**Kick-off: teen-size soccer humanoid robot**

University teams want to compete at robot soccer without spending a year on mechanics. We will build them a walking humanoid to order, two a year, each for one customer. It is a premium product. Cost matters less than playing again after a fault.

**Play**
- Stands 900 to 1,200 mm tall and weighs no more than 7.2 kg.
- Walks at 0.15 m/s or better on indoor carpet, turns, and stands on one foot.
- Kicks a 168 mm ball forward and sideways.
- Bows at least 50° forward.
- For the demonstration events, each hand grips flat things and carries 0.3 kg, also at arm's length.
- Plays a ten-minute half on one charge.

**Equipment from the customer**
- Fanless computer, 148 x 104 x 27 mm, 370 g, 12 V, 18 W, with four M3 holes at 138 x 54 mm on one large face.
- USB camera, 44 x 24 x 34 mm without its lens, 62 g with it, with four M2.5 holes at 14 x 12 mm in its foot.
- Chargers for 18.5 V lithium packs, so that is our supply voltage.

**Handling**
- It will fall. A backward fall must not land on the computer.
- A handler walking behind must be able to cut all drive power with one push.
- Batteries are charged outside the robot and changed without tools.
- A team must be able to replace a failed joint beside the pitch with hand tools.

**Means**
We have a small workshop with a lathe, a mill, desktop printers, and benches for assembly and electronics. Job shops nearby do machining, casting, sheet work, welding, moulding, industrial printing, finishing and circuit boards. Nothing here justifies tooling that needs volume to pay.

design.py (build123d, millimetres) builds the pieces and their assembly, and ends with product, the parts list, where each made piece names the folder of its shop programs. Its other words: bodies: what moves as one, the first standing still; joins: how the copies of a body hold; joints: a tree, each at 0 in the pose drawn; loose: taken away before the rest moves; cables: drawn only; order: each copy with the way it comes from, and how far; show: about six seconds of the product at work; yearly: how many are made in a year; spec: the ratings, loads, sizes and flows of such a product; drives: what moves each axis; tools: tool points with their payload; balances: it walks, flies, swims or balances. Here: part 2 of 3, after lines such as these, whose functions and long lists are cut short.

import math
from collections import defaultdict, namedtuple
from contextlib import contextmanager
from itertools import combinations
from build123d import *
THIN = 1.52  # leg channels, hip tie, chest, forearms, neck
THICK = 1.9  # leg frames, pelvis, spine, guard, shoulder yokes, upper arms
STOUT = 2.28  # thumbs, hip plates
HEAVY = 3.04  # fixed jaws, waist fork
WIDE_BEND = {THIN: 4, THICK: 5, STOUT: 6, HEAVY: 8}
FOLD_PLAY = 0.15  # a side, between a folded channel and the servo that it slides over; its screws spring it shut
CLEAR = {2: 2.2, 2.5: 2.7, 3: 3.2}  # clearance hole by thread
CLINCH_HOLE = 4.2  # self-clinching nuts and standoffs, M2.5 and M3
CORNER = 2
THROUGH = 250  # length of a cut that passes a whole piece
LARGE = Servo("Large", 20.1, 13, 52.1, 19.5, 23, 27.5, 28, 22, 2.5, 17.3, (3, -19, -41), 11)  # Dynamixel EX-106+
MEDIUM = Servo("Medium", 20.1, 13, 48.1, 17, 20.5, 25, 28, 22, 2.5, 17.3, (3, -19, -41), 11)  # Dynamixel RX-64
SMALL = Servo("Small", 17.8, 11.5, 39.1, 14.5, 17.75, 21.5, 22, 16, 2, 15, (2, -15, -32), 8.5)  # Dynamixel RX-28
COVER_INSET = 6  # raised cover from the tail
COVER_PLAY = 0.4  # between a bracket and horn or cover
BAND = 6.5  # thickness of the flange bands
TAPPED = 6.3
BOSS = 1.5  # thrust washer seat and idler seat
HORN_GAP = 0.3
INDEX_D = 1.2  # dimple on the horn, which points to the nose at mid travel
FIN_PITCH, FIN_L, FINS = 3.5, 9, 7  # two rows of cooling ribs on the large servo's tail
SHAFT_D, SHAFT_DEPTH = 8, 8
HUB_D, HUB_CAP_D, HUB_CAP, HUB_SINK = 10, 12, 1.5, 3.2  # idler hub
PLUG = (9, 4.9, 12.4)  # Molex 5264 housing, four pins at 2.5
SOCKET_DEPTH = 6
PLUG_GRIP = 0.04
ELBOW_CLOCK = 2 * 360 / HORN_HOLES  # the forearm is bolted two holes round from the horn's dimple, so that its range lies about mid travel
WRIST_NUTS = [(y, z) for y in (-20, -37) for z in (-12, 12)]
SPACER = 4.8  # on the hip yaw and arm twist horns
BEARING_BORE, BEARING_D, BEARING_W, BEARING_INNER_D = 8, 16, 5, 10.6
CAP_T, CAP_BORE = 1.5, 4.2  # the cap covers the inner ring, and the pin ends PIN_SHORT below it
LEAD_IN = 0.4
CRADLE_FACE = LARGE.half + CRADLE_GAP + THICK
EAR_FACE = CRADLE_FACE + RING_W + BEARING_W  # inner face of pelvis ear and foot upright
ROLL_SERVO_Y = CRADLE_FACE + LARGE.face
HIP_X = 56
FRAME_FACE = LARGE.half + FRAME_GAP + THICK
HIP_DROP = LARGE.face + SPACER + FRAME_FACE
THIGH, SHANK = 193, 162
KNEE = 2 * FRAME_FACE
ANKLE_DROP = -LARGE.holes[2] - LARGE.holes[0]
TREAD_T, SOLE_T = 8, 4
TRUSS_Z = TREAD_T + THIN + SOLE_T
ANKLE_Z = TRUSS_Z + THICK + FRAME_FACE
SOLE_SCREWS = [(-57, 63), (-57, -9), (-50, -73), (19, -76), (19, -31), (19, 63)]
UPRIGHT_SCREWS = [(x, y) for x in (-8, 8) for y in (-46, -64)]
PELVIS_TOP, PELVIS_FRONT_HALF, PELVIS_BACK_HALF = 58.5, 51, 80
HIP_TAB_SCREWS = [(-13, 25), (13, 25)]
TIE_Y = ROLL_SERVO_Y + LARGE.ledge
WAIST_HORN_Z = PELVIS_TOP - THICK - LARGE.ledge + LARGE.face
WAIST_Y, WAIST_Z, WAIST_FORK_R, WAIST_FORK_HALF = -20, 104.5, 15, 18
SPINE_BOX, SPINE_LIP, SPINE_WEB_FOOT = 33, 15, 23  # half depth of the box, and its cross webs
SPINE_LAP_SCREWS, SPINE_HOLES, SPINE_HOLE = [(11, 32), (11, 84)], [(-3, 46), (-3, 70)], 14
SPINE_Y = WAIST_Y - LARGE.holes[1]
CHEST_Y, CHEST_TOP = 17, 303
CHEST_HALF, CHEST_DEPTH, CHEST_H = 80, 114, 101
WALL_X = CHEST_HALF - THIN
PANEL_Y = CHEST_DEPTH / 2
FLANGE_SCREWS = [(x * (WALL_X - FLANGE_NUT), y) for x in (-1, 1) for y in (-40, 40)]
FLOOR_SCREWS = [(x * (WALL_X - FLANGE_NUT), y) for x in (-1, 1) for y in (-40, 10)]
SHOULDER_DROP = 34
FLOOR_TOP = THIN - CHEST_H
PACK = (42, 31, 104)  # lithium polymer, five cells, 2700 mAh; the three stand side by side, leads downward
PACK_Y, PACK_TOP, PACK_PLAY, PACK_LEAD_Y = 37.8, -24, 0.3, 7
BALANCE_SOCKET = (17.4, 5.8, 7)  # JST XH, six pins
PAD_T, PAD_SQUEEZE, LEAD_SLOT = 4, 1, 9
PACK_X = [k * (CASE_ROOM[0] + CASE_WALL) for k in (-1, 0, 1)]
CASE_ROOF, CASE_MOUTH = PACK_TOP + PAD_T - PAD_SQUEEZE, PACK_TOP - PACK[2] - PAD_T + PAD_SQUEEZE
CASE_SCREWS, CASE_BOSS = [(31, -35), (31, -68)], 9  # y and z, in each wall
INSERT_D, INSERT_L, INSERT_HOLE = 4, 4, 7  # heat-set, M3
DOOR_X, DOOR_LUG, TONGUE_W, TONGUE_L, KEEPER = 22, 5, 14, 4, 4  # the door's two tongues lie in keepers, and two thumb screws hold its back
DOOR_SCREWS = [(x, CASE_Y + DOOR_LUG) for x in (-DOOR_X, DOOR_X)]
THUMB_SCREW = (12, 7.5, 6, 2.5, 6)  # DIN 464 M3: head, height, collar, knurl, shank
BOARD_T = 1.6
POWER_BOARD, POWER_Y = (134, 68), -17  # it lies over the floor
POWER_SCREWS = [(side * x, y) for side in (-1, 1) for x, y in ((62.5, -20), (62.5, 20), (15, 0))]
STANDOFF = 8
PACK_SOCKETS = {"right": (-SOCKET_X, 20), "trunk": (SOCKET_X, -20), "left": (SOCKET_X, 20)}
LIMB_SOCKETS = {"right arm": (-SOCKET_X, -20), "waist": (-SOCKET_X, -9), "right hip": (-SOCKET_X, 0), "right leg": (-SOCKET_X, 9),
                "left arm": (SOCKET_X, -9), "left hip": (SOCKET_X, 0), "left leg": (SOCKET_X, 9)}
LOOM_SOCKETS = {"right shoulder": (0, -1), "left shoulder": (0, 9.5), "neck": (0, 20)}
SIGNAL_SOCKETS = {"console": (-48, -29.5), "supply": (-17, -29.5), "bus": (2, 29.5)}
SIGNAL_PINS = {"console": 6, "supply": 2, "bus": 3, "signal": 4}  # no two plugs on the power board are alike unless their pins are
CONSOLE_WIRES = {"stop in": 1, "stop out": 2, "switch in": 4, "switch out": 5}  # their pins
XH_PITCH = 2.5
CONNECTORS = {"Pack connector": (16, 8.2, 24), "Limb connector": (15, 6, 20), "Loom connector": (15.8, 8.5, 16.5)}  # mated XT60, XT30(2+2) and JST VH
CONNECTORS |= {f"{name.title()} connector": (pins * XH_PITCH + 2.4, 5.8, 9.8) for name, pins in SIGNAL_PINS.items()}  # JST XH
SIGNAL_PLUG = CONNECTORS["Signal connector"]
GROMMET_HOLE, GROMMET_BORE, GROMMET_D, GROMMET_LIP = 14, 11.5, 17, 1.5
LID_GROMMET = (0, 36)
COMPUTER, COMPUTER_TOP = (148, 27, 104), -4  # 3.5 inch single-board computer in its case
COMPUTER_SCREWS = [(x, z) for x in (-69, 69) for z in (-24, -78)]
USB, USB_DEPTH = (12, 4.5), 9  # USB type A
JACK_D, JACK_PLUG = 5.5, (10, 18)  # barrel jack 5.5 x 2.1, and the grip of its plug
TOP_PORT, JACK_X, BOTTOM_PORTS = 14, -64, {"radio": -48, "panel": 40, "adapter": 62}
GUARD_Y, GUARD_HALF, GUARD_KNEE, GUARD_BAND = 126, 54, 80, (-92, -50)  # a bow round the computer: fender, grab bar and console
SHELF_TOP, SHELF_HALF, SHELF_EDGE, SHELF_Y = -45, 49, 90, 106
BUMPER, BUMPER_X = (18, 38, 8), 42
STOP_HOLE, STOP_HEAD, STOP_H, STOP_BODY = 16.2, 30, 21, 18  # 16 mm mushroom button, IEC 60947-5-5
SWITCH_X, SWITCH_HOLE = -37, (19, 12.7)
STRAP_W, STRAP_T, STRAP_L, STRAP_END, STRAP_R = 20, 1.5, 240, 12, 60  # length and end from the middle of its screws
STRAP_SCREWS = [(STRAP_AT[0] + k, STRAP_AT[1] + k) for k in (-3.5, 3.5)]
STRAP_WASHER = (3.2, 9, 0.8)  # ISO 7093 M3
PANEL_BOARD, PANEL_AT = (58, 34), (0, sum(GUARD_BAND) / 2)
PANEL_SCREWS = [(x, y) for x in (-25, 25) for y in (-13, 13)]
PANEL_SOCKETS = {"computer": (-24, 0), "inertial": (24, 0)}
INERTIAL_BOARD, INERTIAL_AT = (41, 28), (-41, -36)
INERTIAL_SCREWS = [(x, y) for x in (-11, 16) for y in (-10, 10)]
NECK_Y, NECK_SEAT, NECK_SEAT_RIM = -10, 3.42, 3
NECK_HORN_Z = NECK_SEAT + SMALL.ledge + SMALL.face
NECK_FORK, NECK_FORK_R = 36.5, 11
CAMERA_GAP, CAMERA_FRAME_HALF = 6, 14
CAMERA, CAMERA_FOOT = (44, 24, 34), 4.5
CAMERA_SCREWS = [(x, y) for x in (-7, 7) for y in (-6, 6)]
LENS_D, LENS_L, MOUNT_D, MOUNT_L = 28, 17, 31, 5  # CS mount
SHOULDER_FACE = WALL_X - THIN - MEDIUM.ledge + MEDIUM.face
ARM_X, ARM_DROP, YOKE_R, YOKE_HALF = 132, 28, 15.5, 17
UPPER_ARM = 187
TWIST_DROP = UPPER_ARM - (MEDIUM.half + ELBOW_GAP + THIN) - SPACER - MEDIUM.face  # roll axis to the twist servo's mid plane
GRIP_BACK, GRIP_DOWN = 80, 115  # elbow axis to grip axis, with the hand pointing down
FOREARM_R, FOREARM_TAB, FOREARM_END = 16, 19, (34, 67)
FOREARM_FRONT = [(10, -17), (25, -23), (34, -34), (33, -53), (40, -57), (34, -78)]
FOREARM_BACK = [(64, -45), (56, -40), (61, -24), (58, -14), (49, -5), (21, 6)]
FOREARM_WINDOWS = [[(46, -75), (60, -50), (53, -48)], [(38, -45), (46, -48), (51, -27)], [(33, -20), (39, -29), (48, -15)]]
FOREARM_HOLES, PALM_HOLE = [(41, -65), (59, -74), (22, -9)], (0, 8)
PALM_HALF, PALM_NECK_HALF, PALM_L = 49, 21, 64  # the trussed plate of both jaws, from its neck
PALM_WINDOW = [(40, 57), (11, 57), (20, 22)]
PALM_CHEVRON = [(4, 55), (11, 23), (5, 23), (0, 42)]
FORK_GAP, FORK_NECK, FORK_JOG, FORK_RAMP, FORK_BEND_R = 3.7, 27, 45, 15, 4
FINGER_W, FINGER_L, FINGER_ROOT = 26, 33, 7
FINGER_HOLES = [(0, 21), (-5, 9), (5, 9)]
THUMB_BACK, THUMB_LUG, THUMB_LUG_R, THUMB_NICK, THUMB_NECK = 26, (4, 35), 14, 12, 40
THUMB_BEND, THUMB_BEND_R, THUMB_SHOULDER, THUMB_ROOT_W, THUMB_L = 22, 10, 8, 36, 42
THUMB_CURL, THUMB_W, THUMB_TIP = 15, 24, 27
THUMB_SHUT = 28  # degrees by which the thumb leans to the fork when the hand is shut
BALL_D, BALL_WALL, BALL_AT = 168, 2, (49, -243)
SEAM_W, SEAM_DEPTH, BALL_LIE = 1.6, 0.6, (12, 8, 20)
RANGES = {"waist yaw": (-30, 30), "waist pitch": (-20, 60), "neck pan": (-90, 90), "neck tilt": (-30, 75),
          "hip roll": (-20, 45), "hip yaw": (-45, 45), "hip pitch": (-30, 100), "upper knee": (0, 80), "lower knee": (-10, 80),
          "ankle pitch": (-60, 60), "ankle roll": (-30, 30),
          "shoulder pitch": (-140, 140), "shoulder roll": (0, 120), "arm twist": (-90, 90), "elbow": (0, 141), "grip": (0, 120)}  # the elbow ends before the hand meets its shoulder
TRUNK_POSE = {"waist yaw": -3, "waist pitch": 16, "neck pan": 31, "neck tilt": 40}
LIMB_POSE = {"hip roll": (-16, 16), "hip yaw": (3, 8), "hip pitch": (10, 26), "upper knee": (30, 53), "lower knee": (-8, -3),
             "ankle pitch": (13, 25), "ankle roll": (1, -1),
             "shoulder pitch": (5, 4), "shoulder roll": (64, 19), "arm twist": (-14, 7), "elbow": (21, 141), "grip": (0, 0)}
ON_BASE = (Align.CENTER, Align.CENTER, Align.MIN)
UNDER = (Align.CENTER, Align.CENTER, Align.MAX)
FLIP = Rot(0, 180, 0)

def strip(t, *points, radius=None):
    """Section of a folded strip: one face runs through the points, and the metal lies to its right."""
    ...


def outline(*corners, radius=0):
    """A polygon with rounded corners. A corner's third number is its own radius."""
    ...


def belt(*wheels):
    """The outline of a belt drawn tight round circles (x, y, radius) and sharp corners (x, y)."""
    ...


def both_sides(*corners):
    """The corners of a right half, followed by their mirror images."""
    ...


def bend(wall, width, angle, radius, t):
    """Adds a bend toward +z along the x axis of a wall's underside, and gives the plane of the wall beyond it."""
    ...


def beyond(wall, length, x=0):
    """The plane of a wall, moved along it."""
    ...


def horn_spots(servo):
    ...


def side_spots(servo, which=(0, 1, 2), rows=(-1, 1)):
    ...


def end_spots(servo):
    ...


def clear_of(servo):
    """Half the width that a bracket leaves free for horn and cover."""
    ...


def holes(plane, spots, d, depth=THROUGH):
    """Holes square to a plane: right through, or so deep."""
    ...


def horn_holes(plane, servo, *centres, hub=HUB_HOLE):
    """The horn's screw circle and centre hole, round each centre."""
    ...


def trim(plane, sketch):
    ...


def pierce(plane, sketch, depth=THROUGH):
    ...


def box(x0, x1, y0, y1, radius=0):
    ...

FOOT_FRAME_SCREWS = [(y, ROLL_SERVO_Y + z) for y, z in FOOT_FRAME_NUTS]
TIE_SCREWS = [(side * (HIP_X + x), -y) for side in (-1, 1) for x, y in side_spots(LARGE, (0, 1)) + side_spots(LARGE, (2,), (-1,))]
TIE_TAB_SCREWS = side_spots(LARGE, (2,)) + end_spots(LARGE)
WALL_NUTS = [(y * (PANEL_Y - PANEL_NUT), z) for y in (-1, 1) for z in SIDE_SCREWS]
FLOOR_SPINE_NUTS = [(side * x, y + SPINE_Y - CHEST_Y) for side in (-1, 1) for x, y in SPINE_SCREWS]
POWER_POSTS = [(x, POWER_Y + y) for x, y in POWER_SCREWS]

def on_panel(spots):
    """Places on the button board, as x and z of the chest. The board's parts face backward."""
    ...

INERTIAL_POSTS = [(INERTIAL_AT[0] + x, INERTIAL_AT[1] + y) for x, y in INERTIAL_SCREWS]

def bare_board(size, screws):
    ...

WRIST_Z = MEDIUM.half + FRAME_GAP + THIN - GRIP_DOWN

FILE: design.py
WRIST_SCREWS = [(z, GRIP_BACK + y) for y, z in WRIST_NUTS]


def make_left_forearm_plate():
    """The +x plate of either forearm. Origin on the elbow axis, the hand pointing down."""
    tab, (front, back) = WRIST_Z + THIN, FOREARM_END
    edge = [(0, 2 - FOREARM_R, 0), *FOREARM_FRONT, (front, WRIST_Z, 0), (back, WRIST_Z, 0), (back, tab + WIDE_BEND[THIN] + 1, 0), *FOREARM_BACK, (2, FOREARM_R - 2, 0)]
    with BuildPart() as plate:
        extrude(Plane.XZ * strip(THIN, (MEDIUM.face + THIN - FOREARM_TAB, tab), (MEDIUM.face, tab), (MEDIUM.face, FOREARM_R + 1), radius=WIDE_BEND[THIN]), THROUGH, both=True)
        with BuildSketch(Plane.YZ):
            add(outline(*edge, radius=5))
            Circle(FOREARM_R)
            for window in FOREARM_WINDOWS:
                add(outline(*window, radius=0.8), mode=Mode.SUBTRACT)
        extrude(amount=THROUGH, mode=Mode.INTERSECT)
        horn_holes(Plane.YZ, MEDIUM, (0, 0))
        holes(Plane.YZ, FOREARM_HOLES, CLEAR[2])
        holes(Plane.XY, [spot for spot in WRIST_SCREWS if spot[0] > 0], CLEAR[2.5])
    return plate.part


def make_right_forearm_plate():
    with BuildPart() as plate:
        add(make_left_forearm_plate())
        mirror(about=Plane.YZ, mode=Mode.REPLACE)
    return plate.part


def palm(root_half, root):
    """The trussed plate of a jaw, with its neck on y = 0; it starts from a web twice root_half wide."""
    with BuildSketch() as plate:
        add(outline(*both_sides((root_half, -root), (PALM_NECK_HALF, 0, 10), (PALM_HALF, PALM_L - 4, 8), (PALM_HALF, PALM_L))))
        add(outline(*both_sides(*PALM_CHEVRON), radius=1.5), mode=Mode.SUBTRACT)
        for side in (-1, 1):
            add(outline(*[(side * x, y) for x, y in PALM_WINDOW], radius=1.5), mode=Mode.SUBTRACT)
        with Locations(PALM_HOLE):
            Circle(CLEAR[2] / 2, mode=Mode.SUBTRACT)
    return plate.sketch


def finger(width, length):
    return belt((-width / 2, 0), (width / 2, 0), (0, length - width / 2, width / 2))


FORK_SCREWS = side_spots(MEDIUM, (1, 2), (1,)) + end_spots(MEDIUM)


def make_fork():
    """The fixed jaw. Origin on the grip axis, y toward the fingertips, z toward the thumb."""
    web, near, far = -MEDIUM.tail - FORK_GAP, clear_of(MEDIUM), MEDIUM.half + COVER_PLAY
    cover, prong = COVER_INSET - MEDIUM.tail - COVER_PLAY, MEDIUM.holes[1] + 6
    finger_x, cheek = PALM_HALF - FINGER_W / 2, MEDIUM.ledge + FOLD_PLAY
    with BuildPart() as fork:
        extrude(Plane.XZ * strip(HEAVY, (-cheek, prong), (-cheek, web), (cheek, web), (cheek, prong)), THROUGH, both=True)
        trim(Plane.YZ, outline((COVER_PLAY - near, web - HEAVY), (far, web - HEAVY), (far, prong, CORNER), (near, prong, CORNER), (near, cover, 1), (COVER_PLAY - near, cover, CORNER)))
        holes(Plane.YZ, FORK_SCREWS, CLEAR[2.5])
        neck = Plane((0, FORK_NECK, web - HEAVY), (1, 0, 0), (0, 0, 1))
        extrude(neck * palm(cheek - HEAVY, FORK_NECK - far), HEAVY, dir=neck.z_dir)
        ramp = bend(beyond(neck, PALM_L), 2 * PALM_HALF, FORK_JOG, FORK_BEND_R, HEAVY)
        inner = PALM_HALF - FINGER_W
        extrude(ramp * outline(*both_sides((PALM_HALF, 0), (PALM_HALF, FORK_RAMP), (inner, FORK_RAMP), (inner, FINGER_ROOT, CORNER))), HEAVY, dir=ramp.z_dir)
        for side in (-1, 1):
            tip = bend(beyond(ramp, FORK_RAMP, side * finger_x), FINGER_W, -FORK_JOG, FORK_BEND_R, HEAVY)
            extrude(tip * finger(FINGER_W, FINGER_L), HEAVY, dir=tip.z_dir)
            holes(tip, FINGER_HOLES, CLEAR[2], 2 * HEAVY)
    return fork.part


def make_thumb():
    """The moving jaw. Origin on the grip axis, y toward its tip, z toward the fork."""
    web, (start, end), cheek = STOUT - THUMB_BACK, THUMB_LUG, MEDIUM.face + FOLD_PLAY
    fold, half = web + WIDE_BEND[STOUT] + 1, cheek - WIDE_BEND[STOUT]
    with BuildPart() as thumb:
        extrude(Plane.XZ * strip(STOUT, (-cheek, THUMB_LUG_R + 1), (-cheek, web), (cheek, web), (cheek, THUMB_LUG_R + 1), radius=WIDE_BEND[STOUT]), THROUGH, both=True)
        trim(Plane.YZ, belt((start, -THUMB_BACK), (end, -THUMB_BACK), (end, fold), (0, 0, THUMB_LUG_R), (start, fold)))
        horn_holes(Plane.YZ, MEDIUM, (0, 0))
        pierce(Plane.XY, outline((half - 2, start), (0, start + THUMB_NICK, 4), (2 - half, start)))
        neck = Plane((0, THUMB_NECK, -THUMB_BACK), (1, 0, 0), (0, 0, 1))
        extrude(neck * palm(half, THUMB_NECK - end), STOUT, dir=neck.z_dir)
        root = bend(beyond(neck, PALM_L), 2 * PALM_HALF, THUMB_BEND, THUMB_BEND_R, STOUT)
        extrude(root * outline(*both_sides((PALM_HALF, 0), (PALM_HALF, THUMB_SHOULDER, 4), (THUMB_ROOT_W / 2, THUMB_SHOULDER, 4),
                                           (THUMB_W / 2, THUMB_L - 10, 30), (THUMB_W / 2, THUMB_L))), STOUT, dir=root.z_dir)
        tip = bend(beyond(root, THUMB_L), THUMB_W, THUMB_CURL, WIDE_BEND[STOUT], STOUT)
        extrude(tip * finger(THUMB_W, THUMB_TIP), STOUT, dir=tip.z_dir)
    return thumb.part


# ================================================================ bought parts

def make_servo_case(servo):
    """Three-part case with flange bands, raised covers, cooling ribs on the tail and a socket in each side."""
    r, cover_end, waist = servo.horn / 2, COVER_INSET - servo.tail, servo.ledge - BAND
    with BuildPart() as case:
        extrude(outline((-servo.half, servo.nose, 5), (-servo.half, -servo.tail, 3), (servo.half, -servo.tail, 3), (servo.half, servo.nose, 5)), servo.ledge, both=True)
        chamfer(case.edges().group_by(Axis.Z)[0] + case.edges().group_by(Axis.Z)[-1], LEAD_IN)
        with Locations(*[(x, (servo.nose - servo.tail) / 2) for x in (-servo.half, servo.half)]):
            Box(2, servo.nose + servo.tail - 14, 2 * waist, mode=Mode.SUBTRACT)
        if servo is LARGE:
            with Locations(Plane.XZ.offset(servo.tail)), GridLocations(2 * (servo.half - 3) - FIN_L, FIN_PITCH, 2, FINS):
                Box(FIN_L, FIN_PITCH / 2, 2, mode=Mode.SUBTRACT)
        for turn in (Location(), FLIP):
            ledge = Plane(turn * Pos(0, 0, servo.ledge))
            extrude(ledge * box(-r, r, cover_end, -r - 1, CORNER), servo.cover - servo.ledge, dir=ledge.z_dir)
            with Locations(ledge):
                Cylinder(r if turn is not FLIP else HUB_D / 2, BOSS, align=ON_BASE)
            with Locations(Plane(turn * Pos(0, (cover_end - r - 1) / 2, servo.cover))):
                Box(0.65 * servo.horn, 6, 0.6, mode=Mode.SUBTRACT)
            with Locations(ledge), Locations(*side_spots(servo), *end_spots(servo)):
                Cylinder(servo.screw / 2, TAPPED, align=UNDER, mode=Mode.SUBTRACT)
            with Locations(Plane(turn * Pos(servo.half, servo.holes[1]))):
                Box(2 * SOCKET_DEPTH, *PLUG[1:], mode=Mode.SUBTRACT)
                with Locations((0, -PLUG[1] / 2)):
                    Box(2 * SOCKET_DEPTH, 1.2, 3, mode=Mode.SUBTRACT)
        with Locations((0, 0, servo.ledge + BOSS)):
            Cylinder(SHAFT_D / 2 + 0.03, SHAFT_DEPTH, align=UNDER, mode=Mode.SUBTRACT)
        with Locations((0, 0, -servo.ledge - BOSS)):
            Cylinder(1.5, SHAFT_DEPTH, align=ON_BASE, mode=Mode.SUBTRACT)
    return case.part


def disc_height(servo):
    return servo.face - servo.ledge - BOSS - HORN_GAP


def make_servo_horn(servo):
    """The output: shaft, horn and sunk centre screw. z = 0 is the horn's face."""
    with BuildPart() as horn:
        Cylinder(servo.horn / 2, disc_height(servo), align=UNDER)
        chamfer(horn.edges().group_by(Axis.Z)[-1], LEAD_IN)
        Cylinder(SHAFT_D / 2, disc_height(servo) + HORN_GAP + SHAFT_DEPTH, align=UNDER)
        holes(Plane.XY, [(0, servo.circle / 2 - 3)], INDEX_D, HORN_GAP)
        holes(Plane.XY, horn_spots(servo), servo.screw)
        with BuildSketch():
            Circle(3.6)
            Circle(2.6, mode=Mode.SUBTRACT)
            RegularPolygon(1.25, 6, major_radius=False)
        extrude(amount=-1.5, mode=Mode.SUBTRACT)
    return horn.part


def make_idler_hub(servo):
    """The fixed part of an idler set: its cap and the inner ring of its ball bearing. z = 0 is the idler's face."""
    with BuildPart() as hub:
        Cylinder(HUB_D / 2, disc_height(servo) + HORN_GAP, align=UNDER)
        Cylinder(HUB_CAP_D / 2, HUB_CAP, align=UNDER)
        CounterBoreHole(CLEAR[3] / 2, 3, HUB_SINK)
        Cylinder(HUB_CAP_D / 2, HORN_GAP, align=UNDER, mode=Mode.SUBTRACT)
    return hub.part


def make_idler_disc(servo):
    with BuildPart() as disc:
        Cylinder(servo.horn / 2, disc_height(servo), align=UNDER)
        chamfer(disc.edges().group_by(Axis.Z)[-1], LEAD_IN)
        CounterBoreHole(HUB_D / 2 + 0.03, HUB_CAP_D / 2 + 0.1, HUB_CAP + 0.05)
        holes(Plane.XY, horn_spots(servo), servo.screw)
    return disc.part


def make_servo_plug():
    """x = 0 is the servo's side."""
    with BuildPart() as plug:
        with Locations((PLUG[0] / 2 - SOCKET_DEPTH, 0)):
            Box(PLUG[0], PLUG[1] + PLUG_GRIP, PLUG[2])
        with Locations((-SOCKET_DEPTH / 2, -PLUG[1] / 2)):
            Box(SOCKET_DEPTH, 1.2, 3)
    return plug.part


def make_cap_screw(d, length):
    head, key = {2: (3.8, 1.5), 2.5: (4.5, 2), 3: (5.5, 2.5)}[d]  # ISO 4762
    with BuildPart() as screw:
        Cylinder(head / 2, d, align=ON_BASE)
        Cylinder(d / 2, length, align=UNDER)
        with BuildSketch(Plane.XY.offset(d)):
            RegularPolygon(key / 2, 6, major_radius=False)
        extrude(amount=-0.55 * d, mode=Mode.SUBTRACT)
    return screw.part


def make_button_screw(d, length):
    head, height, key = {3: (5.7, 1.65, 2), 4: (7.6, 2.2, 2.5)}[d]  # ISO 7380
    with BuildPart() as screw:
        with BuildSketch(Plane.XZ):
            with BuildLine():
                Polyline((0.65 * key, height), (0, height), (0, -length), (d / 2, -length), (d / 2, 0), (head / 2, 0), (head / 2, 0.3))
                RadiusArc((head / 2, 0.3), (0.65 * key, height), -0.6 * head)
            make_face()
        revolve(axis=Axis.Z)
        with BuildSketch(Plane.XY.offset(height)):
            RegularPolygon(key / 2, 6, major_radius=False)
        extrude(amount=-0.6 * height, mode=Mode.SUBTRACT)
    return screw.part


def make_nut():
    with BuildPart() as nut:  # ISO 4032 M2.5
        with BuildSketch():
            RegularPolygon(2.5, 6, major_radius=False)
            Circle(1.25, mode=Mode.SUBTRACT)
        extrude(amount=2)
    return nut.part


def make_clinch_nut(d):
    with BuildPart() as nut:
        Cylinder(3.15, 1.5, align=ON_BASE)
        Cylinder(CLINCH_HOLE / 2, 0.9, align=UNDER)
        Hole(d / 2)
    return nut.part


def make_ring(bore, outside, height):
    with BuildPart() as ring:
        Cylinder(outside / 2, height, align=ON_BASE)
        Hole(bore / 2)
    return ring.part


def make_bearing_outer_ring():
    with BuildPart() as ring:
        add(make_ring(BEARING_INNER_D + 0.06, BEARING_D, BEARING_W))
        chamfer(ring.edges().filter_by(GeomType.CIRCLE).group_by(SortBy.RADIUS)[-1], 0.3)
    return ring.part


def make_grommet():
    """z = 0 is the sheet's top face."""
    with BuildPart() as grommet:
        with Locations((0, 0, -THIN / 2)):
            Cylinder(GROMMET_D / 2, THIN + 2 * GROMMET_LIP)
            Cylinder(GROMMET_D / 2, THIN, mode=Mode.SUBTRACT)
            Cylinder(GROMMET_HOLE / 2, THIN)
        Hole(GROMMET_BORE / 2)
    return grommet.part


def make_pack():
    """z = 0 is its top; its lead and its balance socket are in the lower end."""
    w, d, h = PACK
    with BuildPart() as pack:
        extrude(box(-w / 2, w / 2, -d / 2, d / 2, CORNER), h, dir=(0, 0, -1))
        with Locations((0, -PACK_LEAD_Y, -h)):
            Box(*BALANCE_SOCKET, align=ON_BASE, mode=Mode.SUBTRACT)
    return pack.part


def make_insert():
    with BuildPart() as insert:
        Cylinder(INSERT_D / 2, INSERT_L, align=UNDER)
        Hole(1.5)
    return insert.part


def make_thumb_screw():
    head, height, collar, knurl, shank = THUMB_SCREW
    with BuildPart() as screw:
        with BuildSketch(Plane.XZ):
            Polygon((0, -shank), (1.5, -shank), (1.5, 0), (collar / 2, 0), (collar / 2, height - knurl), (head / 2, height - knurl), (head / 2, height), (0, height), align=None)
        revolve(axis=Axis.Z)
    return screw.part


STOP_THREAD, STOP_TABS = 16, 4


def make_stop_button():
    """z = 0 is the panel's face."""
    with BuildPart() as button:
        with BuildSketch(Plane.XZ):
            add(outline((0, -STOP_BODY), (STOP_THREAD / 2, -STOP_BODY), (STOP_THREAD / 2, 0), (10, 0), (10, 5), (6, 5), (6, STOP_H - 10), (STOP_HEAD / 2, STOP_H - 10),
                        (STOP_HEAD / 2, STOP_H, 7), (0, STOP_H)))
        revolve(axis=Axis.Z)
        with Locations((-STOP_TABS, 0, -STOP_BODY), (STOP_TABS, 0, -STOP_BODY)):
            Box(0.5, 2.8, 6, align=UNDER)
    return button.part


def make_stop_nut():
    with BuildPart() as nut:
        with BuildSketch():
            RegularPolygon(9.5, 6, major_radius=False)
            Circle(STOP_THREAD / 2, mode=Mode.SUBTRACT)
        extrude(amount=3)
    return nut.part


def make_connector(size):
    """z = 0 on the board."""
    length, width, height = size
    with BuildPart() as connector:
        extrude(outline((-length / 2, -width / 2), (length / 2, -width / 2), (length / 2, width / 2 - 1.5), (length / 2 - 1.5, width / 2), (-length / 2, width / 2)), 0.6 * height, dir=(0, 0, 1))
        Box(length - 2, width - 1.6, height, align=ON_BASE)
    return connector.part


def make_computer():
    """Origin in the middle of the top edge of the face that lies on the chest."""
    w, d, h = COMPUTER
    with BuildPart() as computer:
        extrude(Plane.XZ * box(-w / 2, w / 2, -h, 0, 3), d, dir=(0, 1, 0))
        with Locations(*[(x, d, -h / 2) for x in range(-60, 61, 10)]):
            Box(4, 6, h - 20, mode=Mode.SUBTRACT)
        with Locations((TOP_PORT, d / 2, 0), *[(x, d / 2, -h) for x in BOTTOM_PORTS.values()]):
            Box(*USB, 2 * USB_DEPTH, mode=Mode.SUBTRACT)
        with Locations((JACK_X, d / 2, -h)):
            Cylinder(JACK_D / 2, 2 * USB_DEPTH, mode=Mode.SUBTRACT)
        with Locations(Plane.XZ), Locations(*[(x, z - COMPUTER_TOP) for x, z in COMPUTER_SCREWS]):
            Cylinder(1.5, 7, align=UNDER, mode=Mode.SUBTRACT)
    return computer.part


def make_stick(width, thickness, length):
    """A USB plug, or a device on one; z = 0 is the mouth of the port."""
    with BuildPart() as stick:
        extrude(box(-width / 2, width / 2, -thickness / 2, thickness / 2, CORNER), length, dir=(0, 0, 1))
        Box(USB[0], USB[1] + PLUG_GRIP, USB_DEPTH, align=UNDER)
    return stick.part


def make_supply_plug():
    """z = 0 is the mouth of the jack."""
    with BuildPart() as plug:
        Cylinder(JACK_PLUG[0] / 2, JACK_PLUG[1], align=ON_BASE)
        Cylinder((JACK_D + PLUG_GRIP) / 2, USB_DEPTH, align=UNDER)
    return plug.part


SWITCH_TABS = 3.5


def make_switch():
    with BuildPart() as switch:
        Box(21, 15, 2, align=ON_BASE)
        Box(*SWITCH_HOLE, 11, align=UNDER)
        extrude(Plane.XZ * outline((-8.3, 2), (8.3, 2), (8.3, 5), (0, 3), (-8.3, 3)), 5, both=True)
        with Locations((-SWITCH_TABS, 0, -11), (SWITCH_TABS, 0, -11)):
            Box(0.8, 4.8, 6, align=UNDER)
    return switch.part


def make_inertial_board():
    w = INERTIAL_BOARD[0]
    with BuildPart() as board:
        add(bare_board(INERTIAL_BOARD, INERTIAL_SCREWS))
        with Locations((2, -5, BOARD_T), (2, 6, BOARD_T), (10, 0, BOARD_T)):
            Box(6, 6, 1.2, align=ON_BASE)
        with Locations((4 - w / 2, 0, BOARD_T)):
            Box(SIGNAL_PLUG[1], SIGNAL_PLUG[0], 7, align=ON_BASE)
    return board.part


LENS_THREAD, LENS_SEAT = 25.4, 4  # CS mount: 1 inch, 32 threads an inch
CAMERA_AXIS = CAMERA_FOOT + CAMERA[2] / 2
CAMERA_PORT = CAMERA_FOOT + 7


def make_camera():
    """Origin under its foot; it looks along -y."""
    w, d, h = CAMERA
    with BuildPart() as camera:
        with Locations((0, 0, CAMERA_AXIS)):
            Box(w, d, h)
        chamfer(camera.edges().filter_by(Axis.Y), 2)
        with Locations((0, d / 2 - 8, CAMERA_AXIS)):
            Box(w + 2, 0.6, h + 2, mode=Mode.SUBTRACT)
            Box(w - 4, 0.6, h - 1)
        Box(2 * CAMERA_FRAME_HALF - 4, d - 4, CAMERA_FOOT, align=ON_BASE)
        with Locations(Plane.XZ.offset(d / 2)), Locations((0, CAMERA_AXIS)):
            Cylinder(MOUNT_D / 2, MOUNT_L, align=ON_BASE)
            Cylinder(LENS_THREAD / 2, MOUNT_L, align=ON_BASE, mode=Mode.SUBTRACT)
        with Locations(Plane.XZ.offset(d / 2)), Locations((0, CAMERA_AXIS)), GridLocations(w - 8, h - 8, 2, 2):  # the sunk screws of its case
            Cylinder(2, 1, align=UNDER, mode=Mode.SUBTRACT)
            Cylinder(1.5, 1, align=UNDER)
        with Locations((0, d / 2, CAMERA_PORT)):
            Box(USB[0], 2 * USB_DEPTH, USB[1], mode=Mode.SUBTRACT)
        with Locations(*CAMERA_SCREWS):
            Cylinder(1.25, TAPPED, align=ON_BASE, mode=Mode.SUBTRACT)
    return camera.part


def make_lens():
    with BuildPart() as lens:
        with BuildSketch(Plane.XZ):
            r = LENS_D / 2
            Polygon((0, -LENS_SEAT), (LENS_THREAD / 2, -LENS_SEAT), (LENS_THREAD / 2, 0), (r, 0), (r, 5), (r - 1, 5), (r - 1, 8), (r, 8), (r, LENS_L),
                    (r - 1.5, LENS_L), (r - 7, LENS_L - 4), (0, LENS_L - 3), align=None)
        revolve(axis=Axis.Z)
    return lens.part


def make_ball():
    """Its seams part twelve pentagons and twenty hexagons: each joins two points at a third of an icosahedron's edges."""
    gold, r = (1 + math.sqrt(5)) / 2, BALL_D / 2
    tips = [Vector((0, a, b * gold, 0, a)[k:k + 3]) for a in (-1, 1) for b in (-1, 1) for k in range(3)]
    corners = [2 * p + q for p in tips for q in tips if math.isclose((p - q).length, 2)]
    seams = [(p, q) for p, q in combinations(corners, 2) if math.isclose((p - q).length, 2)]
    span = seams[0][0].get_angle(seams[0][1])
    groove = Solid.revolve(Plane.XZ * Pos(r, 0) * Face.make_rect(2 * SEAM_DEPTH, SEAM_W), span, Axis.Z)
    with BuildPart() as ball:
        Sphere(r, rotation=BALL_LIE)
        with Locations(*[Plane((0, 0, 0), p, p.cross(q)) for p, q in seams]):
            add(groove, mode=Mode.SUBTRACT)
        Sphere(BALL_D / 2 - BALL_WALL, mode=Mode.SUBTRACT)
    return ball.part


# ================================================================ the chain of axes

LEFT, RIGHT, BACK, FRONT, UP, DOWN = (Vector(v) for v in ((1, 0, 0), (-1, 0, 0), (0, 1, 0), (0, -1, 0), (0, 0, 1), (0, 0, -1)))
SIDES = {"right": -1, "left": 1}
CHEST = Pos(0, CHEST_Y, CHEST_TOP)
TILT_Z = CHEST_TOP + NECK_HORN_Z + NECK_FORK
SHOULDER_Z = CHEST_TOP - SHOULDER_DROP
ARM_Z = SHOULDER_Z - ARM_DROP
ELBOW_Z = ARM_Z - UPPER_ARM
UPPER_KNEE_Z = -HIP_DROP - THIGH
LOWER_KNEE_Z = UPPER_KNEE_Z - KNEE
ANKLE_PITCH_Z = LOWER_KNEE_Z - SHANK
ANKLE_ROLL_Z = ANKLE_PITCH_Z - ANKLE_DROP
GROUND_Z = ANKLE_ROLL_Z - ANKLE_Z
ELBOW_SET = math.degrees(math.atan2(GRIP_BACK, GRIP_DOWN))  # brings the grip axis in line with the upper arm

Hinge = namedtuple("Hinge", "on moves at axis angle range set")
hinges = {name: Hinge(on, moves, Vector(at), axis, TRUNK_POSE[name], RANGES[name], 0) for name, on, moves, at, axis in [
    ("waist yaw", "pelvis", "waist", (0, 0, WAIST_HORN_Z), UP),
    ("waist pitch", "waist", "chest", (0, WAIST_Y, WAIST_Z), LEFT),
    ("neck pan", "chest", "neck", (0, NECK_Y, CHEST_TOP + NECK_HORN_Z), UP),
    ("neck tilt", "neck", "head", (0, NECK_Y, TILT_Z), LEFT)]}
for hand, side in SIDES.items():
    leg, arm = side * HIP_X, side * ARM_X
    for name, on, moves, at, axis, offset in [
            ("hip roll", "pelvis", "hip", (leg, CRADLE_FACE, 0), FRONT * side, 0),
            ("hip yaw", "hip", "swivel", (leg, 0, -LARGE.face), UP * side, 0),
            ("hip pitch", "swivel", "thigh", (leg, 0, -HIP_DROP), RIGHT, 0),
            ("upper knee", "thigh", "knee", (leg, 0, UPPER_KNEE_Z), LEFT, 0),
            ("lower knee", "knee", "shank", (leg, 0, LOWER_KNEE_Z), LEFT, 0),
            ("ankle pitch", "shank", "ankle", (leg, 0, ANKLE_PITCH_Z), RIGHT, 0),
            ("ankle roll", "ankle", "foot", (leg, CRADLE_FACE, ANKLE_ROLL_Z), FRONT * side, 0),
            ("shoulder pitch", "chest", "shoulder", (side * SHOULDER_FACE, CHEST_Y, SHOULDER_Z), RIGHT, 0),
            ("shoulder roll", "shoulder", "upper arm", (arm, CHEST_Y, ARM_Z), FRONT * side, 0),
            ("arm twist", "upper arm", "elbow", (arm, CHEST_Y, ARM_Z - TWIST_DROP - MEDIUM.face), UP * side, 0),
            ("elbow", "elbow", "forearm", (arm, CHEST_Y, ELBOW_Z), RIGHT, ELBOW_SET),
            ("grip", "forearm", "thumb", (arm, CHEST_Y + GRIP_BACK, ELBOW_Z - GRIP_DOWN), LEFT, -THUMB_SHUT)]:
        parent = on if on in ("pelvis", "chest") else f"{hand} {on}"
        hinges[f"{hand} {name}"] = Hinge(parent, f"{hand} {moves}", Vector(at), axis, LIMB_POSE[name][side > 0], RANGES[name], offset)

swung = {"pelvis": Location()}
for h in hinges.values():
    swung[h.moves] = swung[h.on] * Pos(h.at) * Location((0, 0, 0), h.axis, h.angle + h.set) * Pos(-h.at)
STANCE = Pos(0, 0, -GROUND_Z) * swung["right foot"].inverse()  # the right sole lies on the floor
link = {body: STANCE * place for body, place in swung.items()} | {"ball": Location()}


def point(body, at):
    return [round(v, 3) for v in (link[body] * Pos(at)).position]


def way(body, along):
    return [round(v, 6) for v in ((link[body] * Pos(along)).position - link[body].position).normalized()]


# ================================================================ placing the copies, in the order of assembly

places, bodies = defaultdict(list), {body: [] for body in link}
joins, drives, sockets, order = [], {}, {}, []
bench = [order]


def place(piece, body, at):
    """One more copy of a piece; at is its place on the upright robot."""
    places[piece].append(link[body] * at)
    bodies[body].append(name := f"{piece}-{len(places[piece])}")
    return name

def put(copies, body, along, travel=30):
    bench[-1].append({"put": copies, "from": way(body, along), "travel": travel} if bench[-1] else {"put": copies})


def fit(piece, body, at, along=UP, travel=60):
    put([name := place(piece, body, at)], body, along, travel)
    return name


def come_by(body, *moves):
    """The last step comes in by several straight moves, each a way and a length, from its place outward."""
    bench[-1][-1] = {"put": bench[-1][-1]["put"], "path": [[round(length * v, 4) for v in way(body, along)] for along, length in moves]}


@contextmanager
def aside(name, body, along, travel=80):
    """What is fitted inside this block is built on the bench, then brought in as one."""
    bench.append([])
    yield
    steps = bench.pop()
    if bench[-1]:
        bench[-1].append({"group": name, "steps": steps})
        put(["@" + name], body, along, travel)
    else:
        bench[-1].extend(steps)


def seat(origin, z, tail):
    """A place whose z and -y point these ways."""
    return Plane(origin, z.cross(tail), z).location


def facing(at, along):
    """The servo's place, turned over if need be, so that its +x side looks that way."""
    return at if Plane(at).x_dir.dot(along) > 0 else at * FLIP


def fasten(piece, body, at, spots, height=0, travel=20):
    """Screws or nuts on the plane of at, lifted by height, brought from its +z."""
    put(names := [place(piece, body, at * Pos(x, y, height)) for x, y in spots], body, Plane(at).z_dir, travel)
    return names


def clinch(piece, sheet, body, at, spots, height=0, travel=5):
    joins.extend([name, sheet, "press"] for name in fasten(piece, body, at, spots, height, travel))


def screw_of(servo, t):
    return "Small servo screw" if servo is SMALL else "Long servo screw" if t > THICK else "Servo screw"


def screw_ledges(servo, body, at, spots, t, play=FOLD_PLAY):
    """Screws through a channel, or two plates with no play, into both ledges."""
    fasten(screw_of(servo, t), body, at, spots, servo.ledge + play + t)
    fasten(screw_of(servo, t), body, at * FLIP, [(-x, y) for x, y in spots], servo.ledge + play + t)


def screw_discs(servo, body, at, t, play=FOLD_PLAY):
    """Screws through a fork's cheeks into horn and idler."""
    for face in (at, at * FLIP):
        fasten(screw_of(servo, t), body, face, horn_spots(servo), servo.face + play + t)


def screw_horn(servo, body, at, t, screw=None):
    fasten(screw or screw_of(servo, t), body, at, horn_spots(servo), servo.face + t)


def fit_servo(servo, joint, body, at, along=UP, idler=False, clock=0):
    """The servo of a joint with its case on body; horn and idler disc belong to the joint's other link, on which the horn is turned by clock."""
    other = hinges[joint].moves if hinges[joint].on == body else hinges[joint].on
    case, horn = place(f"{servo.name} servo", body, at), place(f"{servo.name} horn", other, at * Pos(0, 0, servo.face) * Rot(0, 0, clock))
    put([case, horn], body, along, 70)
    drives[joint] = servo, case, horn, body, at
    if idler:
        rear = at * FLIP * Pos(0, 0, servo.face)
        size = "Small idler" if servo is SMALL else "Idler"
        put([place(f"{size} hub", body, rear), place(f"{size} disc", other, rear)], body, Plane(rear).z_dir)
        fasten("Idler screw", body, rear, [(0, 0)], -HUB_SINK)


def plug_in(joint, along):
    """The keyed plug, with its incoming and outgoing lead, in the socket that looks that way."""
    servo, case, _, body, at = drives[joint]
    mouth = facing(at, along) * Pos(servo.half, servo.holes[1])
    joins.append([fit("Servo plug", body, mouth, along, 10), case, "press"])
    sockets[joint] = body, mouth * Pos(PLUG[0] - SOCKET_DEPTH, 0)


def fit_cradles(body, roll_at, at, along, joint):
    """The rear cradle on the roll horn, the crossing servo in it, and the front cradle with its pivot pin."""
    rear, front = facing(at, BACK), facing(at, FRONT)
    turn = Location() if joint.endswith("yaw") else Pos(0, -ANKLE_DROP) * Rot(180, 0, 0)
    rows = (0, 1) if joint.endswith("yaw") else (1, 2)
    fit("Cradle", body, rear * turn, FRONT)
    screw_horn(LARGE, body, roll_at, THICK)
    fit_servo(LARGE, joint, body, at, FRONT, idler=along is DOWN)
    screw_ledges(LARGE, body, rear, side_spots(LARGE, rows, (1,)), THICK)
    pivot = seat(Plane(front * turn).origin, FRONT, DOWN)
    with aside(f"{body} front cradle", body, FRONT, 40):
        cradle = fit("Cradle", body, front * turn)
        joins.append([fit("Pivot pin", body, pivot * Pos(0, 0, CRADLE_FACE - THICK), BACK, 15), cradle, "press"])
    screw_ledges(LARGE, body, front, side_spots(LARGE, rows, (1,)), THICK)
    fit("Pivot ring", body, pivot * Pos(0, 0, CRADLE_FACE), FRONT, 15)
    return pivot


def fit_bearing(name, body, turning, pivot):
    """Bearing and housing behind an ear."""
    inward = pivot * Pos(0, 0, EAR_FACE) * FLIP
    with aside(f"{name} bearing", body, BACK, 15):
        fit("Bearing housing", body, inward)
        rings = [place("Bearing outer ring", body, inward), place("Bearing inner ring", turning, inward)]
        put(rings, body, FRONT, 15)
    fasten("Servo screw", body, pivot, horn_spots(LARGE), EAR_FACE + THICK)


def clamp_bearing(body, pivot):
    fit("Pivot cap", body, pivot * Pos(0, 0, EAR_FACE), FRONT, 15)
    fasten("Pivot screw", body, pivot, [(0, 0)], EAR_FACE + CAP_T)


def build_foot(hand, side):
    x, out = side * HIP_X, LEFT * side
    foot, ankle = f"{hand} foot", f"{hand} ankle"
    ground = Pos(x, 0, GROUND_Z)
    mirrored = lambda spots: [(-side * u, v) for u, v in spots]
    layer = lambda z, t: ground * (Pos(0, 0, z) if side < 0 else Pos(0, 0, z + t) * FLIP)
    from_below = lambda spots: [(-u, v) for u, v in mirrored(spots)]
    roll = seat((x, ROLL_SERVO_Y, ANKLE_ROLL_Z), FRONT, out)
    under = facing(roll, DOWN)
    frame = fit("Foot frame", foot, under)
    clinch("Clinch nut", frame, foot, ground, mirrored(FOOT_FRAME_SCREWS), TRUSS_Z + 2 * THICK)
    fit_servo(LARGE, f"{hand} ankle roll", foot, roll)
    screw_ledges(LARGE, foot, under, side_spots(LARGE, (0, 1), (1,)), THICK)
    pivot = fit_cradles(ankle, roll, seat((x, 0, ANKLE_PITCH_Z), out, DOWN), DOWN, f"{hand} ankle pitch")
    with aside(f"{hand} truss", foot, DOWN, 30):
        truss = fit("Foot truss", foot, layer(TRUSS_Z, THICK))
        clinch("Clinch nut", truss, foot, ground * FLIP, from_below(UPRIGHT_SCREWS), -TRUSS_Z)
    fasten("Panel screw", foot, ground * FLIP, from_below(FOOT_FRAME_SCREWS), -TRUSS_Z)
    with aside(f"{hand} upright", foot, FRONT, 30):
        fit("Foot upright", foot, ground * Pos(0, 0, TRUSS_Z + THICK))
        fit_bearing(ankle, foot, ankle, pivot)
    fasten("Panel screw", foot, ground, UPRIGHT_SCREWS, TRUSS_Z + 2 * THICK)
    clamp_bearing(ankle, pivot)
    fit("Sole", foot, layer(TREAD_T + THIN, SOLE_T), DOWN, 20)
    with aside(f"{hand} foot plate", foot, DOWN, 30):
        plate = fit(f"{hand.title()} foot plate", foot, ground * Pos(0, 0, TREAD_T))
        clinch("Clinch nut", plate, foot, ground * FLIP, from_below(SOLE_SCREWS), -TREAD_T)
        joins.append([fit("Tread", foot, layer(0, TREAD_T), DOWN, 20), plate, "glue"])
    fasten("Sole screw", foot, ground, mirrored(SOLE_SCREWS), TRUSS_Z + THICK)
    plug_in(f"{hand} ankle roll", UP)
    plug_in(f"{hand} ankle pitch", FRONT)


def build_leg(hand, side):
    x, out = side * HIP_X, LEFT * side
    hip, swivel, thigh, knee, shank = (f"{hand} {part}" for part in ("hip", "swivel", "thigh", "knee", "shank"))
    upper, lower = (seat((x, 0, z), out, FRONT) for z in (UPPER_KNEE_Z, LOWER_KNEE_Z))
    build_foot(hand, side)
    fit("Shank", shank, Pos(x, 0, LOWER_KNEE_Z))
    screw_discs(LARGE, shank, seat((x, 0, ANKLE_PITCH_Z), out, DOWN), THIN)
    with aside(knee, knee, UP):
        fit("Leg frame", knee, facing(upper, DOWN))
        fit("Leg frame", knee, facing(lower, UP), DOWN)
        middle = Pos(x, 0, UPPER_KNEE_Z - FRAME_FACE)
        fasten("Servo screw", knee, middle, horn_spots(LARGE)[1::2], THICK)
        fasten("Knee nut", knee, middle * FLIP, horn_spots(LARGE)[1::2], THICK)
        for name, at, along in (("upper", upper, UP), ("lower", lower, DOWN)):
            fit_servo(LARGE, f"{hand} {name} knee", knee, at, along, idler=True)
            screw_ledges(LARGE, knee, facing(at, -along), side_spots(LARGE, (0, 1), (1,)), THICK)
            plug_in(f"{hand} {name} knee", along)
    screw_discs(LARGE, shank, lower, THIN)
    fit("Thigh", thigh, Pos(x, 0, -HIP_DROP))
    screw_discs(LARGE, thigh, upper, THIN)
    roll, yaw, pitch = seat((x, ROLL_SERVO_Y, 0), FRONT, UP), seat((x, 0, 0), DOWN, out), seat((x, 0, -HIP_DROP), out, BACK)
    with aside(hip, thigh, UP):
        plate = fit("Hip plate", "pelvis", Pos(x, 0, 0))
        clinch("Clinch nut", plate, "pelvis", Pos(x, 0, PELVIS_TOP - THICK - STOUT) * FLIP, HIP_TAB_SCREWS)
        fit_servo(LARGE, f"{hand} hip roll", "pelvis", roll, BACK)
        fasten("Long servo screw", "pelvis", roll, side_spots(LARGE), LARGE.ledge + STOUT)
        pivot = fit_cradles(hip, roll, yaw, out, f"{hand} hip yaw")
        fit("Horn spacer", swivel, yaw * Pos(0, 0, LARGE.face), DOWN)
        fit("Leg frame", swivel, facing(pitch, UP), DOWN)
        screw_horn(LARGE, swivel, yaw, SPACER + THICK, "Spacer screw")
        fit_servo(LARGE, f"{hand} hip pitch", swivel, pitch, DOWN, idler=True)
        screw_ledges(LARGE, swivel, facing(pitch, UP), side_spots(LARGE, (0, 1), (1,)), THICK)
        for joint, along in (("hip roll", out), ("hip yaw", FRONT), ("hip pitch", DOWN)):
            plug_in(f"{hand} {joint}", along)
    screw_discs(LARGE, thigh, pitch, THIN)
    return pivot


def build_arm(hand, side):
    """From the shoulder roll servo to the thumb."""
    x, out = side * ARM_X, LEFT * side
    upper, elbow, forearm, thumb = (f"{hand} {part}" for part in ("upper arm", "elbow", "forearm", "thumb"))
    top, joint = Pos(x, CHEST_Y, ARM_Z), Pos(x, CHEST_Y, ELBOW_Z)
    roll, twist = seat(top.position, FRONT, DOWN), seat((x, CHEST_Y, ARM_Z - TWIST_DROP), DOWN, BACK)
    bent, grip = seat(joint.position, out, BACK), seat(hinges[f"{hand} grip"].at, out, FRONT)
    with aside(upper, f"{hand} shoulder", out):
        fit_servo(MEDIUM, f"{hand} arm twist", upper, twist)
        fit("Upper arm front", upper, top)
        fasten("Servo screw", upper, twist * FLIP, side_spots(MEDIUM, (0,)), MEDIUM.ledge + THICK)
        fit("Upper arm back", upper, top)
        fasten("Servo screw", upper, twist * FLIP, side_spots(MEDIUM, (2,)) + end_spots(MEDIUM), MEDIUM.ledge + THICK)
        fit_servo(MEDIUM, f"{hand} shoulder roll", upper, roll, UP, idler=True)
        screw_ledges(MEDIUM, upper, roll, side_spots(MEDIUM, (1, 2)), THICK, 0)
        fit("Horn spacer", elbow, twist * Pos(0, 0, MEDIUM.face), DOWN)
        fit("Elbow frame", elbow, facing(bent, UP), DOWN)
        screw_horn(MEDIUM, elbow, twist, SPACER + THIN, "Spacer screw")
        fit_servo(MEDIUM, f"{hand} elbow", elbow, bent, DOWN, idler=True, clock=side * ELBOW_CLOCK)
        screw_ledges(MEDIUM, elbow, facing(bent, UP), side_spots(MEDIUM, (0, 1), (1,)), THIN)
        for name, along in (("shoulder roll", RIGHT), ("arm twist", LEFT), ("elbow", DOWN)):
            plug_in(f"{hand} {name}", along)
    screw_discs(MEDIUM, f"{hand} shoulder", roll, THICK)
    with aside(forearm, elbow, FRONT + DOWN):
        frame = fit("Wrist frame", forearm, facing(grip, UP))
        clinch("Small clinch nut", frame, forearm, joint * FLIP, WRIST_SCREWS, THIN - WRIST_Z)
        fit("Left forearm plate", forearm, joint, LEFT)
        fit("Right forearm plate", forearm, joint, RIGHT)
        fasten("Servo screw", forearm, joint, WRIST_SCREWS, WRIST_Z + THIN)
        fit_servo(MEDIUM, f"{hand} grip", forearm, grip, DOWN, idler=True)
        screw_ledges(MEDIUM, forearm, facing(grip, UP), side_spots(MEDIUM, (1, 2), (1,)), THIN)
        fit("Fork", forearm, seat(grip.position, BACK, UP), FRONT)
        screw_ledges(MEDIUM, forearm, facing(grip, DOWN), FORK_SCREWS, HEAVY)
        fit("Thumb", thumb, seat(grip.position, FRONT, UP), BACK)
        screw_discs(MEDIUM, thumb, grip, STOUT)
        plug_in(f"{hand} grip", UP)
    screw_discs(MEDIUM, forearm, bent, THIN, 0)


def fit_connectors(piece, board, at, spots, turn=0):
    """Board sockets with their plugs; each is noted for its cable."""
    for name, (x, y) in spots.items():
        foot = at * Pos(x, y) * Rot(0, 0, turn)
        joins.append([fit(piece, "chest", foot, Plane(at).z_dir, 15), board, "solder"])
        sockets[name] = "chest", foot * Pos(0, 0, CONNECTORS[piece][2]) * Rot(0, -90, 0)


def fit_stick(piece, name, body, host, at, length):
    joins.append([fit(piece, body, at, Plane(at).z_dir, 15), host, "press"])
    sockets[name] = body, at * Pos(0, 0, length) * Rot(0, -90, 0)


USB_PLUG, RADIO, ADAPTER = (15, 8, 12), (15, 7, 7), (18, 10, 34)


def build_head():
    pan, tilt = seat((0, NECK_Y, CHEST_TOP + NECK_SEAT + SMALL.ledge), UP, BACK), seat((0, NECK_Y, TILT_Z), RIGHT, UP)
    lid = fit("Lid", "chest", CHEST)
    clinch("Standoff", lid, "chest", CHEST * FLIP, [(-x, y) for x, y in INERTIAL_POSTS], travel=15)
    joins.append([fit("Grommet", "chest", CHEST * Pos(LID_GROMMET), UP, 10), lid, "snap"])
    fit("Neck seat", "chest", pan * Pos(0, 0, -SMALL.ledge - NECK_SEAT))
    fit_servo(SMALL, "neck pan", "chest", pan)
    fasten("Neck screw", "chest", pan * FLIP, side_spots(SMALL, (0, 2)), SMALL.ledge + NECK_SEAT + THIN)
    inertial = CHEST * Pos(*INERTIAL_AT, -STANDOFF) * Rot(180, 0, 0)
    fit("Inertial board", "chest", inertial, DOWN, 20)
    fasten("Panel screw", "chest", inertial, INERTIAL_SCREWS, BOARD_T)
    sockets["inertial board"] = "chest", inertial * Pos(4 - INERTIAL_BOARD[0] / 2, 0, BOARD_T + 7) * Rot(0, -90, 0)
    fit("Neck fork", "neck", pan * Pos(0, 0, SMALL.face))
    screw_horn(SMALL, "neck", pan, THIN)
    with aside("head", "neck", UP):
        top = Pos(0, NECK_Y, TILT_Z + SMALL.tail + CAMERA_GAP + THIN)
        fit("Camera frame", "head", tilt)
        camera = fit("Camera", "head", top)
        fasten("Servo screw", "head", top * FLIP, CAMERA_SCREWS, THIN)
        fit("Lens", "head", top * Plane.XZ.location * Pos(0, CAMERA_AXIS, CAMERA[1] / 2 + MOUNT_L), FRONT, 20)
        fit_stick("USB plug", "camera", "head", camera, top * Pos(0, CAMERA[1] / 2, CAMERA_PORT) * Rot(-90, 0, 0), USB_PLUG[2])
        sockets["camera"] = "head", top * Pos(0, (CAMERA[1] + USB_PLUG[2]) / 2, CAMERA_PORT - USB_PLUG[1] / 2) * Rot(0, 90, 0)  # an angled plug
        fit_servo(SMALL, "neck tilt", "head", tilt, DOWN, idler=True)
        screw_ledges(SMALL, "head", tilt, end_spots(SMALL), THIN)
    screw_discs(SMALL, "neck", tilt, THIN)
    plug_in("neck pan", LEFT)
    plug_in("neck tilt", BACK)


def build_guard():
    guard = fit("Guard", "chest", CHEST)
    outside = CHEST * Pos(0, GUARD_Y + THICK) * Rot(0, 0, 180) * Plane.XZ.location
    clinch("Standoff", guard, "chest", CHEST * Pos(0, GUARD_Y + THICK) * Plane.XZ.location, on_panel(PANEL_SCREWS), travel=15)
    board = outside * Pos(-PANEL_AT[0], PANEL_AT[1], -STANDOFF - BOARD_T)
    with aside("button board", "chest", FRONT, 30):
        name = fit("Button board", "chest", board)
        fit_connectors("Signal connector", name, board * FLIP, {f"panel {k}": (-x, y) for k, (x, y) in PANEL_SOCKETS.items()}, 90)
    fasten("Panel screw", "chest", board * FLIP, PANEL_SCREWS)
    stop, rocker = CHEST * Pos(0, SHELF_Y, SHELF_TOP), CHEST * Pos(SWITCH_X, SHELF_Y, SHELF_TOP) * Rot(0, 0, 90)
    fit("Stop button", "chest", stop, UP, 30)
    fit("Stop nut", "chest", stop * Pos(0, 0, -THICK - 3), DOWN, 25)
    joins.append([fit("Switch", "chest", rocker, UP, 30), guard, "snap"])
    for name, at, tabs, depth in (("stop", stop, STOP_TABS, STOP_BODY + 6), ("switch", rocker, SWITCH_TABS, 17)):
        for end, u in (("in", -tabs), ("out", tabs)):
            sockets[f"{name} {end}"] = "chest", at * Pos(u, 0, -depth) * Rot(0, 90, 0)
    for x in (-BUMPER_X, BUMPER_X):
        joins.append([fit("Bumper", "chest", outside * Pos(x, PANEL_AT[1]), BACK, 15), guard, "glue"])
    for side in (-1, 1):
        clinch("Clinch nut", guard, "chest", CHEST * Rot(0, 0, 270 - 90 * side) * Plane.YZ.location, [(-side * y, z) for y, z in STRAP_SCREWS], -CHEST_HALF)
    fit("Strap", "chest", CHEST, BACK + UP, 100)
    screw_walls("Strap washer", STRAP_SCREWS, CHEST_HALF + THICK + STRAP_T)
    screw_walls("Guard screw", STRAP_SCREWS, CHEST_HALF + THICK + STRAP_T + STRAP_WASHER[2])


def build_back():
    fit("Back", "chest", CHEST)
    inside = CHEST * Pos(0, PANEL_Y - THIN) * Plane.XZ.location
    case = CHEST * Pos(0, PANEL_Y, COMPUTER_TOP)
    computer = fit("Computer", "chest", case, BACK, 20)
    fasten("Panel screw", "chest", inside, COMPUTER_SCREWS)
    fit_stick("USB plug", "camera port", "chest", computer, case * Pos(TOP_PORT, COMPUTER[1] / 2), USB_PLUG[2])
    for name, piece, size in (("radio", "Radio", RADIO), ("panel", "USB plug", USB_PLUG), ("adapter", "Bus adapter", ADAPTER)):
        fit_stick(piece, f"{name} port", "chest", computer, case * Pos(BOTTOM_PORTS[name], COMPUTER[1] / 2, -COMPUTER[2]) * FLIP, size[2])
    fit_stick("Supply plug", "supply port", "chest", computer, case * Pos(JACK_X, COMPUTER[1] / 2, -COMPUTER[2]) * FLIP, JACK_PLUG[1])


def build_power_board(board):
    name, top, under = fit("Power board", "chest", board), board * Pos(0, 0, BOARD_T), board * Rot(180, 0, 0)
    for piece, word, spots in (("Pack connector", "inlet", PACK_SOCKETS), ("Limb connector", "loom", LIMB_SOCKETS)):
        for k, (x, y) in spots.items():
            fit_connectors(piece, name, under, {f"{k} {word}": (x, -y)}, 180 * (x < 0))
    fit_connectors("Loom connector", name, top, {f"{k} loom": spot for k, spot in LOOM_SOCKETS.items()})
    for k, spot in SIGNAL_SOCKETS.items():
        fit_connectors(f"{k.title()} connector", name, top, {f"{k} lead": spot})
    for k, pin in CONSOLE_WIRES.items():
        sockets[f"{k} pin"] = "chest", Pos((pin - (SIGNAL_PINS["console"] + 1) / 2) * XH_PITCH, 0) * sockets["console lead"][1]


BAY = CHEST * Pos(0, PACK_Y)


def build_pack_case():
    case = fit("Pack case", "chest", BAY)
    for side in (-1, 1):
        clinch("Insert", case, "chest", CHEST * Rot(0, 0, 90 - 90 * side) * Plane.YZ.location, [(side * y, z) for y, z in CASE_SCREWS], WALL_X - THIN)
    clinch("Insert", case, "chest", BAY * FLIP, DOOR_SCREWS, -CASE_MOUTH)
    joins.extend([fit("Pack pad", "chest", BAY * Pos(x, 0, CASE_ROOF - PAD_T), DOWN, 120), case, "glue"] for x in PACK_X)


def load_packs():
    """They go in last, from below, and come out again without a tool."""
    for name, x in zip(PACK_SOCKETS, PACK_X):
        fit("Battery pack", "chest", at := BAY * Pos(x, 0, PACK_TOP))
        come_by("chest", (DOWN, 120), (BACK, 130))
        sockets[f"{name} pack"] = "chest", at * Pos(0, PACK_LEAD_Y, -PACK[2]) * Rot(0, 90, 0)
    mouth = BAY * Pos(0, 0, CASE_MOUTH)
    with aside("pack door", "chest", DOWN):
        door = fit("Pack door", "chest", mouth)
        joins.extend([fit("Pack pad", "chest", mouth * Pos(x, 0), UP, 10), door, "glue"] for x in PACK_X)
    come_by("chest", (BACK, TONGUE_L + 1.5), (DOWN, 25), (BACK, 130))
    fasten("Thumb screw", "chest", mouth * FLIP, DOOR_SCREWS, THIN)


def build_chest_frame():
    """Floor, spine, waist servo, power board and walls, with the shoulder servos, their yokes and the pack case."""
    deck = CHEST * Pos(0, 0, FLOOR_TOP)
    waist = seat((0, WAIST_Y, WAIST_Z), RIGHT, BACK)
    floor = fit("Floor", "chest", deck)
    clinch("Clinch nut", floor, "chest", deck, FLOOR_SPINE_NUTS)
    clinch("Standoff", floor, "chest", deck, POWER_POSTS, -THIN, 15)
    with aside("spine", "chest", DOWN, 30):
        fit_servo(LARGE, "waist pitch", "chest", waist, idler=True)
        plug_in("waist pitch", UP)
        halves = [Pos(0, SPINE_Y, WAIST_Z) * Rot(0, 0, turn) for turn in (0, 180)]
        for at, along in zip(halves, (LEFT, RIGHT)):
            with aside(f"spine plate {len(places['Spine plate']) + 1}", "chest", along, 50):
                plate = fit("Spine plate", "chest", at)
                clinch("Clinch nut", plate, "chest", at * Plane.XZ.location * FLIP, [(-x, z) for x, z in SPINE_LAP_SCREWS], 2 * THICK - SPINE_BOX)
        screw_ledges(LARGE, "chest", facing(waist, UP), side_spots(LARGE, rows=(1,)), THICK, 0)
        for at in halves:
            fasten("Panel screw", "chest", at * Plane.XZ.location, SPINE_LAP_SCREWS, SPINE_BOX)
    fasten("Panel screw", "chest", deck * FLIP, FLOOR_SPINE_NUTS, THIN + THICK)
    board = deck * Pos(0, POWER_Y, STANDOFF - THIN)
    with aside("power board", "chest", UP, 40):
        build_power_board(board)
    fasten("Panel screw", "chest", board, POWER_SCREWS, BOARD_T)
    for hand, side in SIDES.items():
        out, turned = LEFT * side, CHEST * Rot(0, 0, 90 - 90 * side)
        shoulder = seat((side * (SHOULDER_FACE - MEDIUM.face), CHEST_Y, SHOULDER_Z), out, DOWN)
        spots = [spot for spot in FLANGE_SCREWS if spot[0] > 0]
        with aside(f"{hand} wall", "chest", out):
            wall = fit("Chest wall", "chest", turned)
            clinch("Clinch nut", wall, "chest", deck, [spot for spot in FLOOR_SCREWS if spot[0] * side > 0], THIN)
            clinch("Clinch nut", wall, "chest", turned * Rot(180, 0, 0), spots, 2 * THIN)
            clinch("Clinch nut", wall, "chest", turned * Rot(0, 0, 180) * Plane.YZ.location, WALL_NUTS, THIN - WALL_X)
            fit_servo(MEDIUM, f"{hand} shoulder pitch", "chest", shoulder, -out)
            fasten("Servo screw", "chest", shoulder, side_spots(MEDIUM), MEDIUM.ledge + THIN)
            fit("Shoulder yoke", f"{hand} shoulder", shoulder * Pos(0, 0, MEDIUM.face), out)
            screw_horn(MEDIUM, f"{hand} shoulder", shoulder, THICK)
            plug_in(f"{hand} shoulder pitch", FRONT)
    fasten("Panel screw", "chest", deck * FLIP, FLOOR_SCREWS, THIN)
    with aside("pack case", "chest", BACK, 50):
        build_pack_case()
    screw_walls("Panel screw", CASE_SCREWS, WALL_X)


def screw_walls(piece, spots, x):
    """Screws into both sides of the chest, at these y and z."""
    for side in (1, -1):
        fasten(piece, "chest", CHEST * Rot(0, 0, 90 - 90 * side) * Plane.YZ.location, [(side * y, z) for y, z in spots], x)


def build_robot():
    fit("Pelvis", "pelvis", Location())
    for hand, side in SIDES.items():
        fit_bearing(f"{hand} hip", "pelvis", f"{hand} hip", seat((side * HIP_X, 0, 0), FRONT, DOWN))
    yaw = seat((0, 0, WAIST_HORN_Z - LARGE.face), UP, BACK)
    fit_servo(LARGE, "waist yaw", "pelvis", yaw, DOWN)
    fasten("Servo screw", "pelvis", yaw, side_spots(LARGE, (0, 1)), LARGE.ledge + THICK)
    plug_in("waist yaw", RIGHT)
    for hand, side in SIDES.items():
        with aside(f"{hand} leg", "pelvis", BACK, 150):
            pivot = build_leg(hand, side)
        fasten("Panel screw", "pelvis", Pos(side * HIP_X, 0, PELVIS_TOP), HIP_TAB_SCREWS)
        clamp_bearing(f"{hand} hip", pivot)
    fit("Hip tie", "pelvis", Location(), BACK, 40)
    fasten("Servo screw", "pelvis", Plane.XZ.location * FLIP, TIE_SCREWS, TIE_Y + THIN)
    fasten("Servo screw", "pelvis", yaw, TIE_TAB_SCREWS, LARGE.ledge + THIN)
    fit("Waist fork", "waist", Pos(0, 0, WAIST_HORN_Z))
    screw_horn(LARGE, "waist", yaw, HEAVY)
    with aside("chest", "waist", UP):
        build_chest_frame()
    screw_discs(LARGE, "waist", drives["waist pitch"][-1], HEAVY)
    with aside("back", "chest", BACK):
        build_back()
    with aside("guard", "chest", BACK):
        build_guard()
    screw_walls("Guard screw", [spot for spot in WALL_NUTS if spot[0] > 0], CHEST_HALF + THICK)
    with aside("lid", "chest", UP):
        build_head()
    fasten("Panel screw", "chest", CHEST, FLANGE_SCREWS)
    fit("Shield", "chest", CHEST, FRONT)
    screw_walls("Panel screw", [spot for spot in WALL_NUTS if spot[0] < 0], CHEST_HALF)
    for hand, side in SIDES.items():
        build_arm(hand, side)
    load_packs()
    fit("Ball", "ball", Pos(*BALL_AT, BALL_D / 2), FRONT, 200)


build_robot()
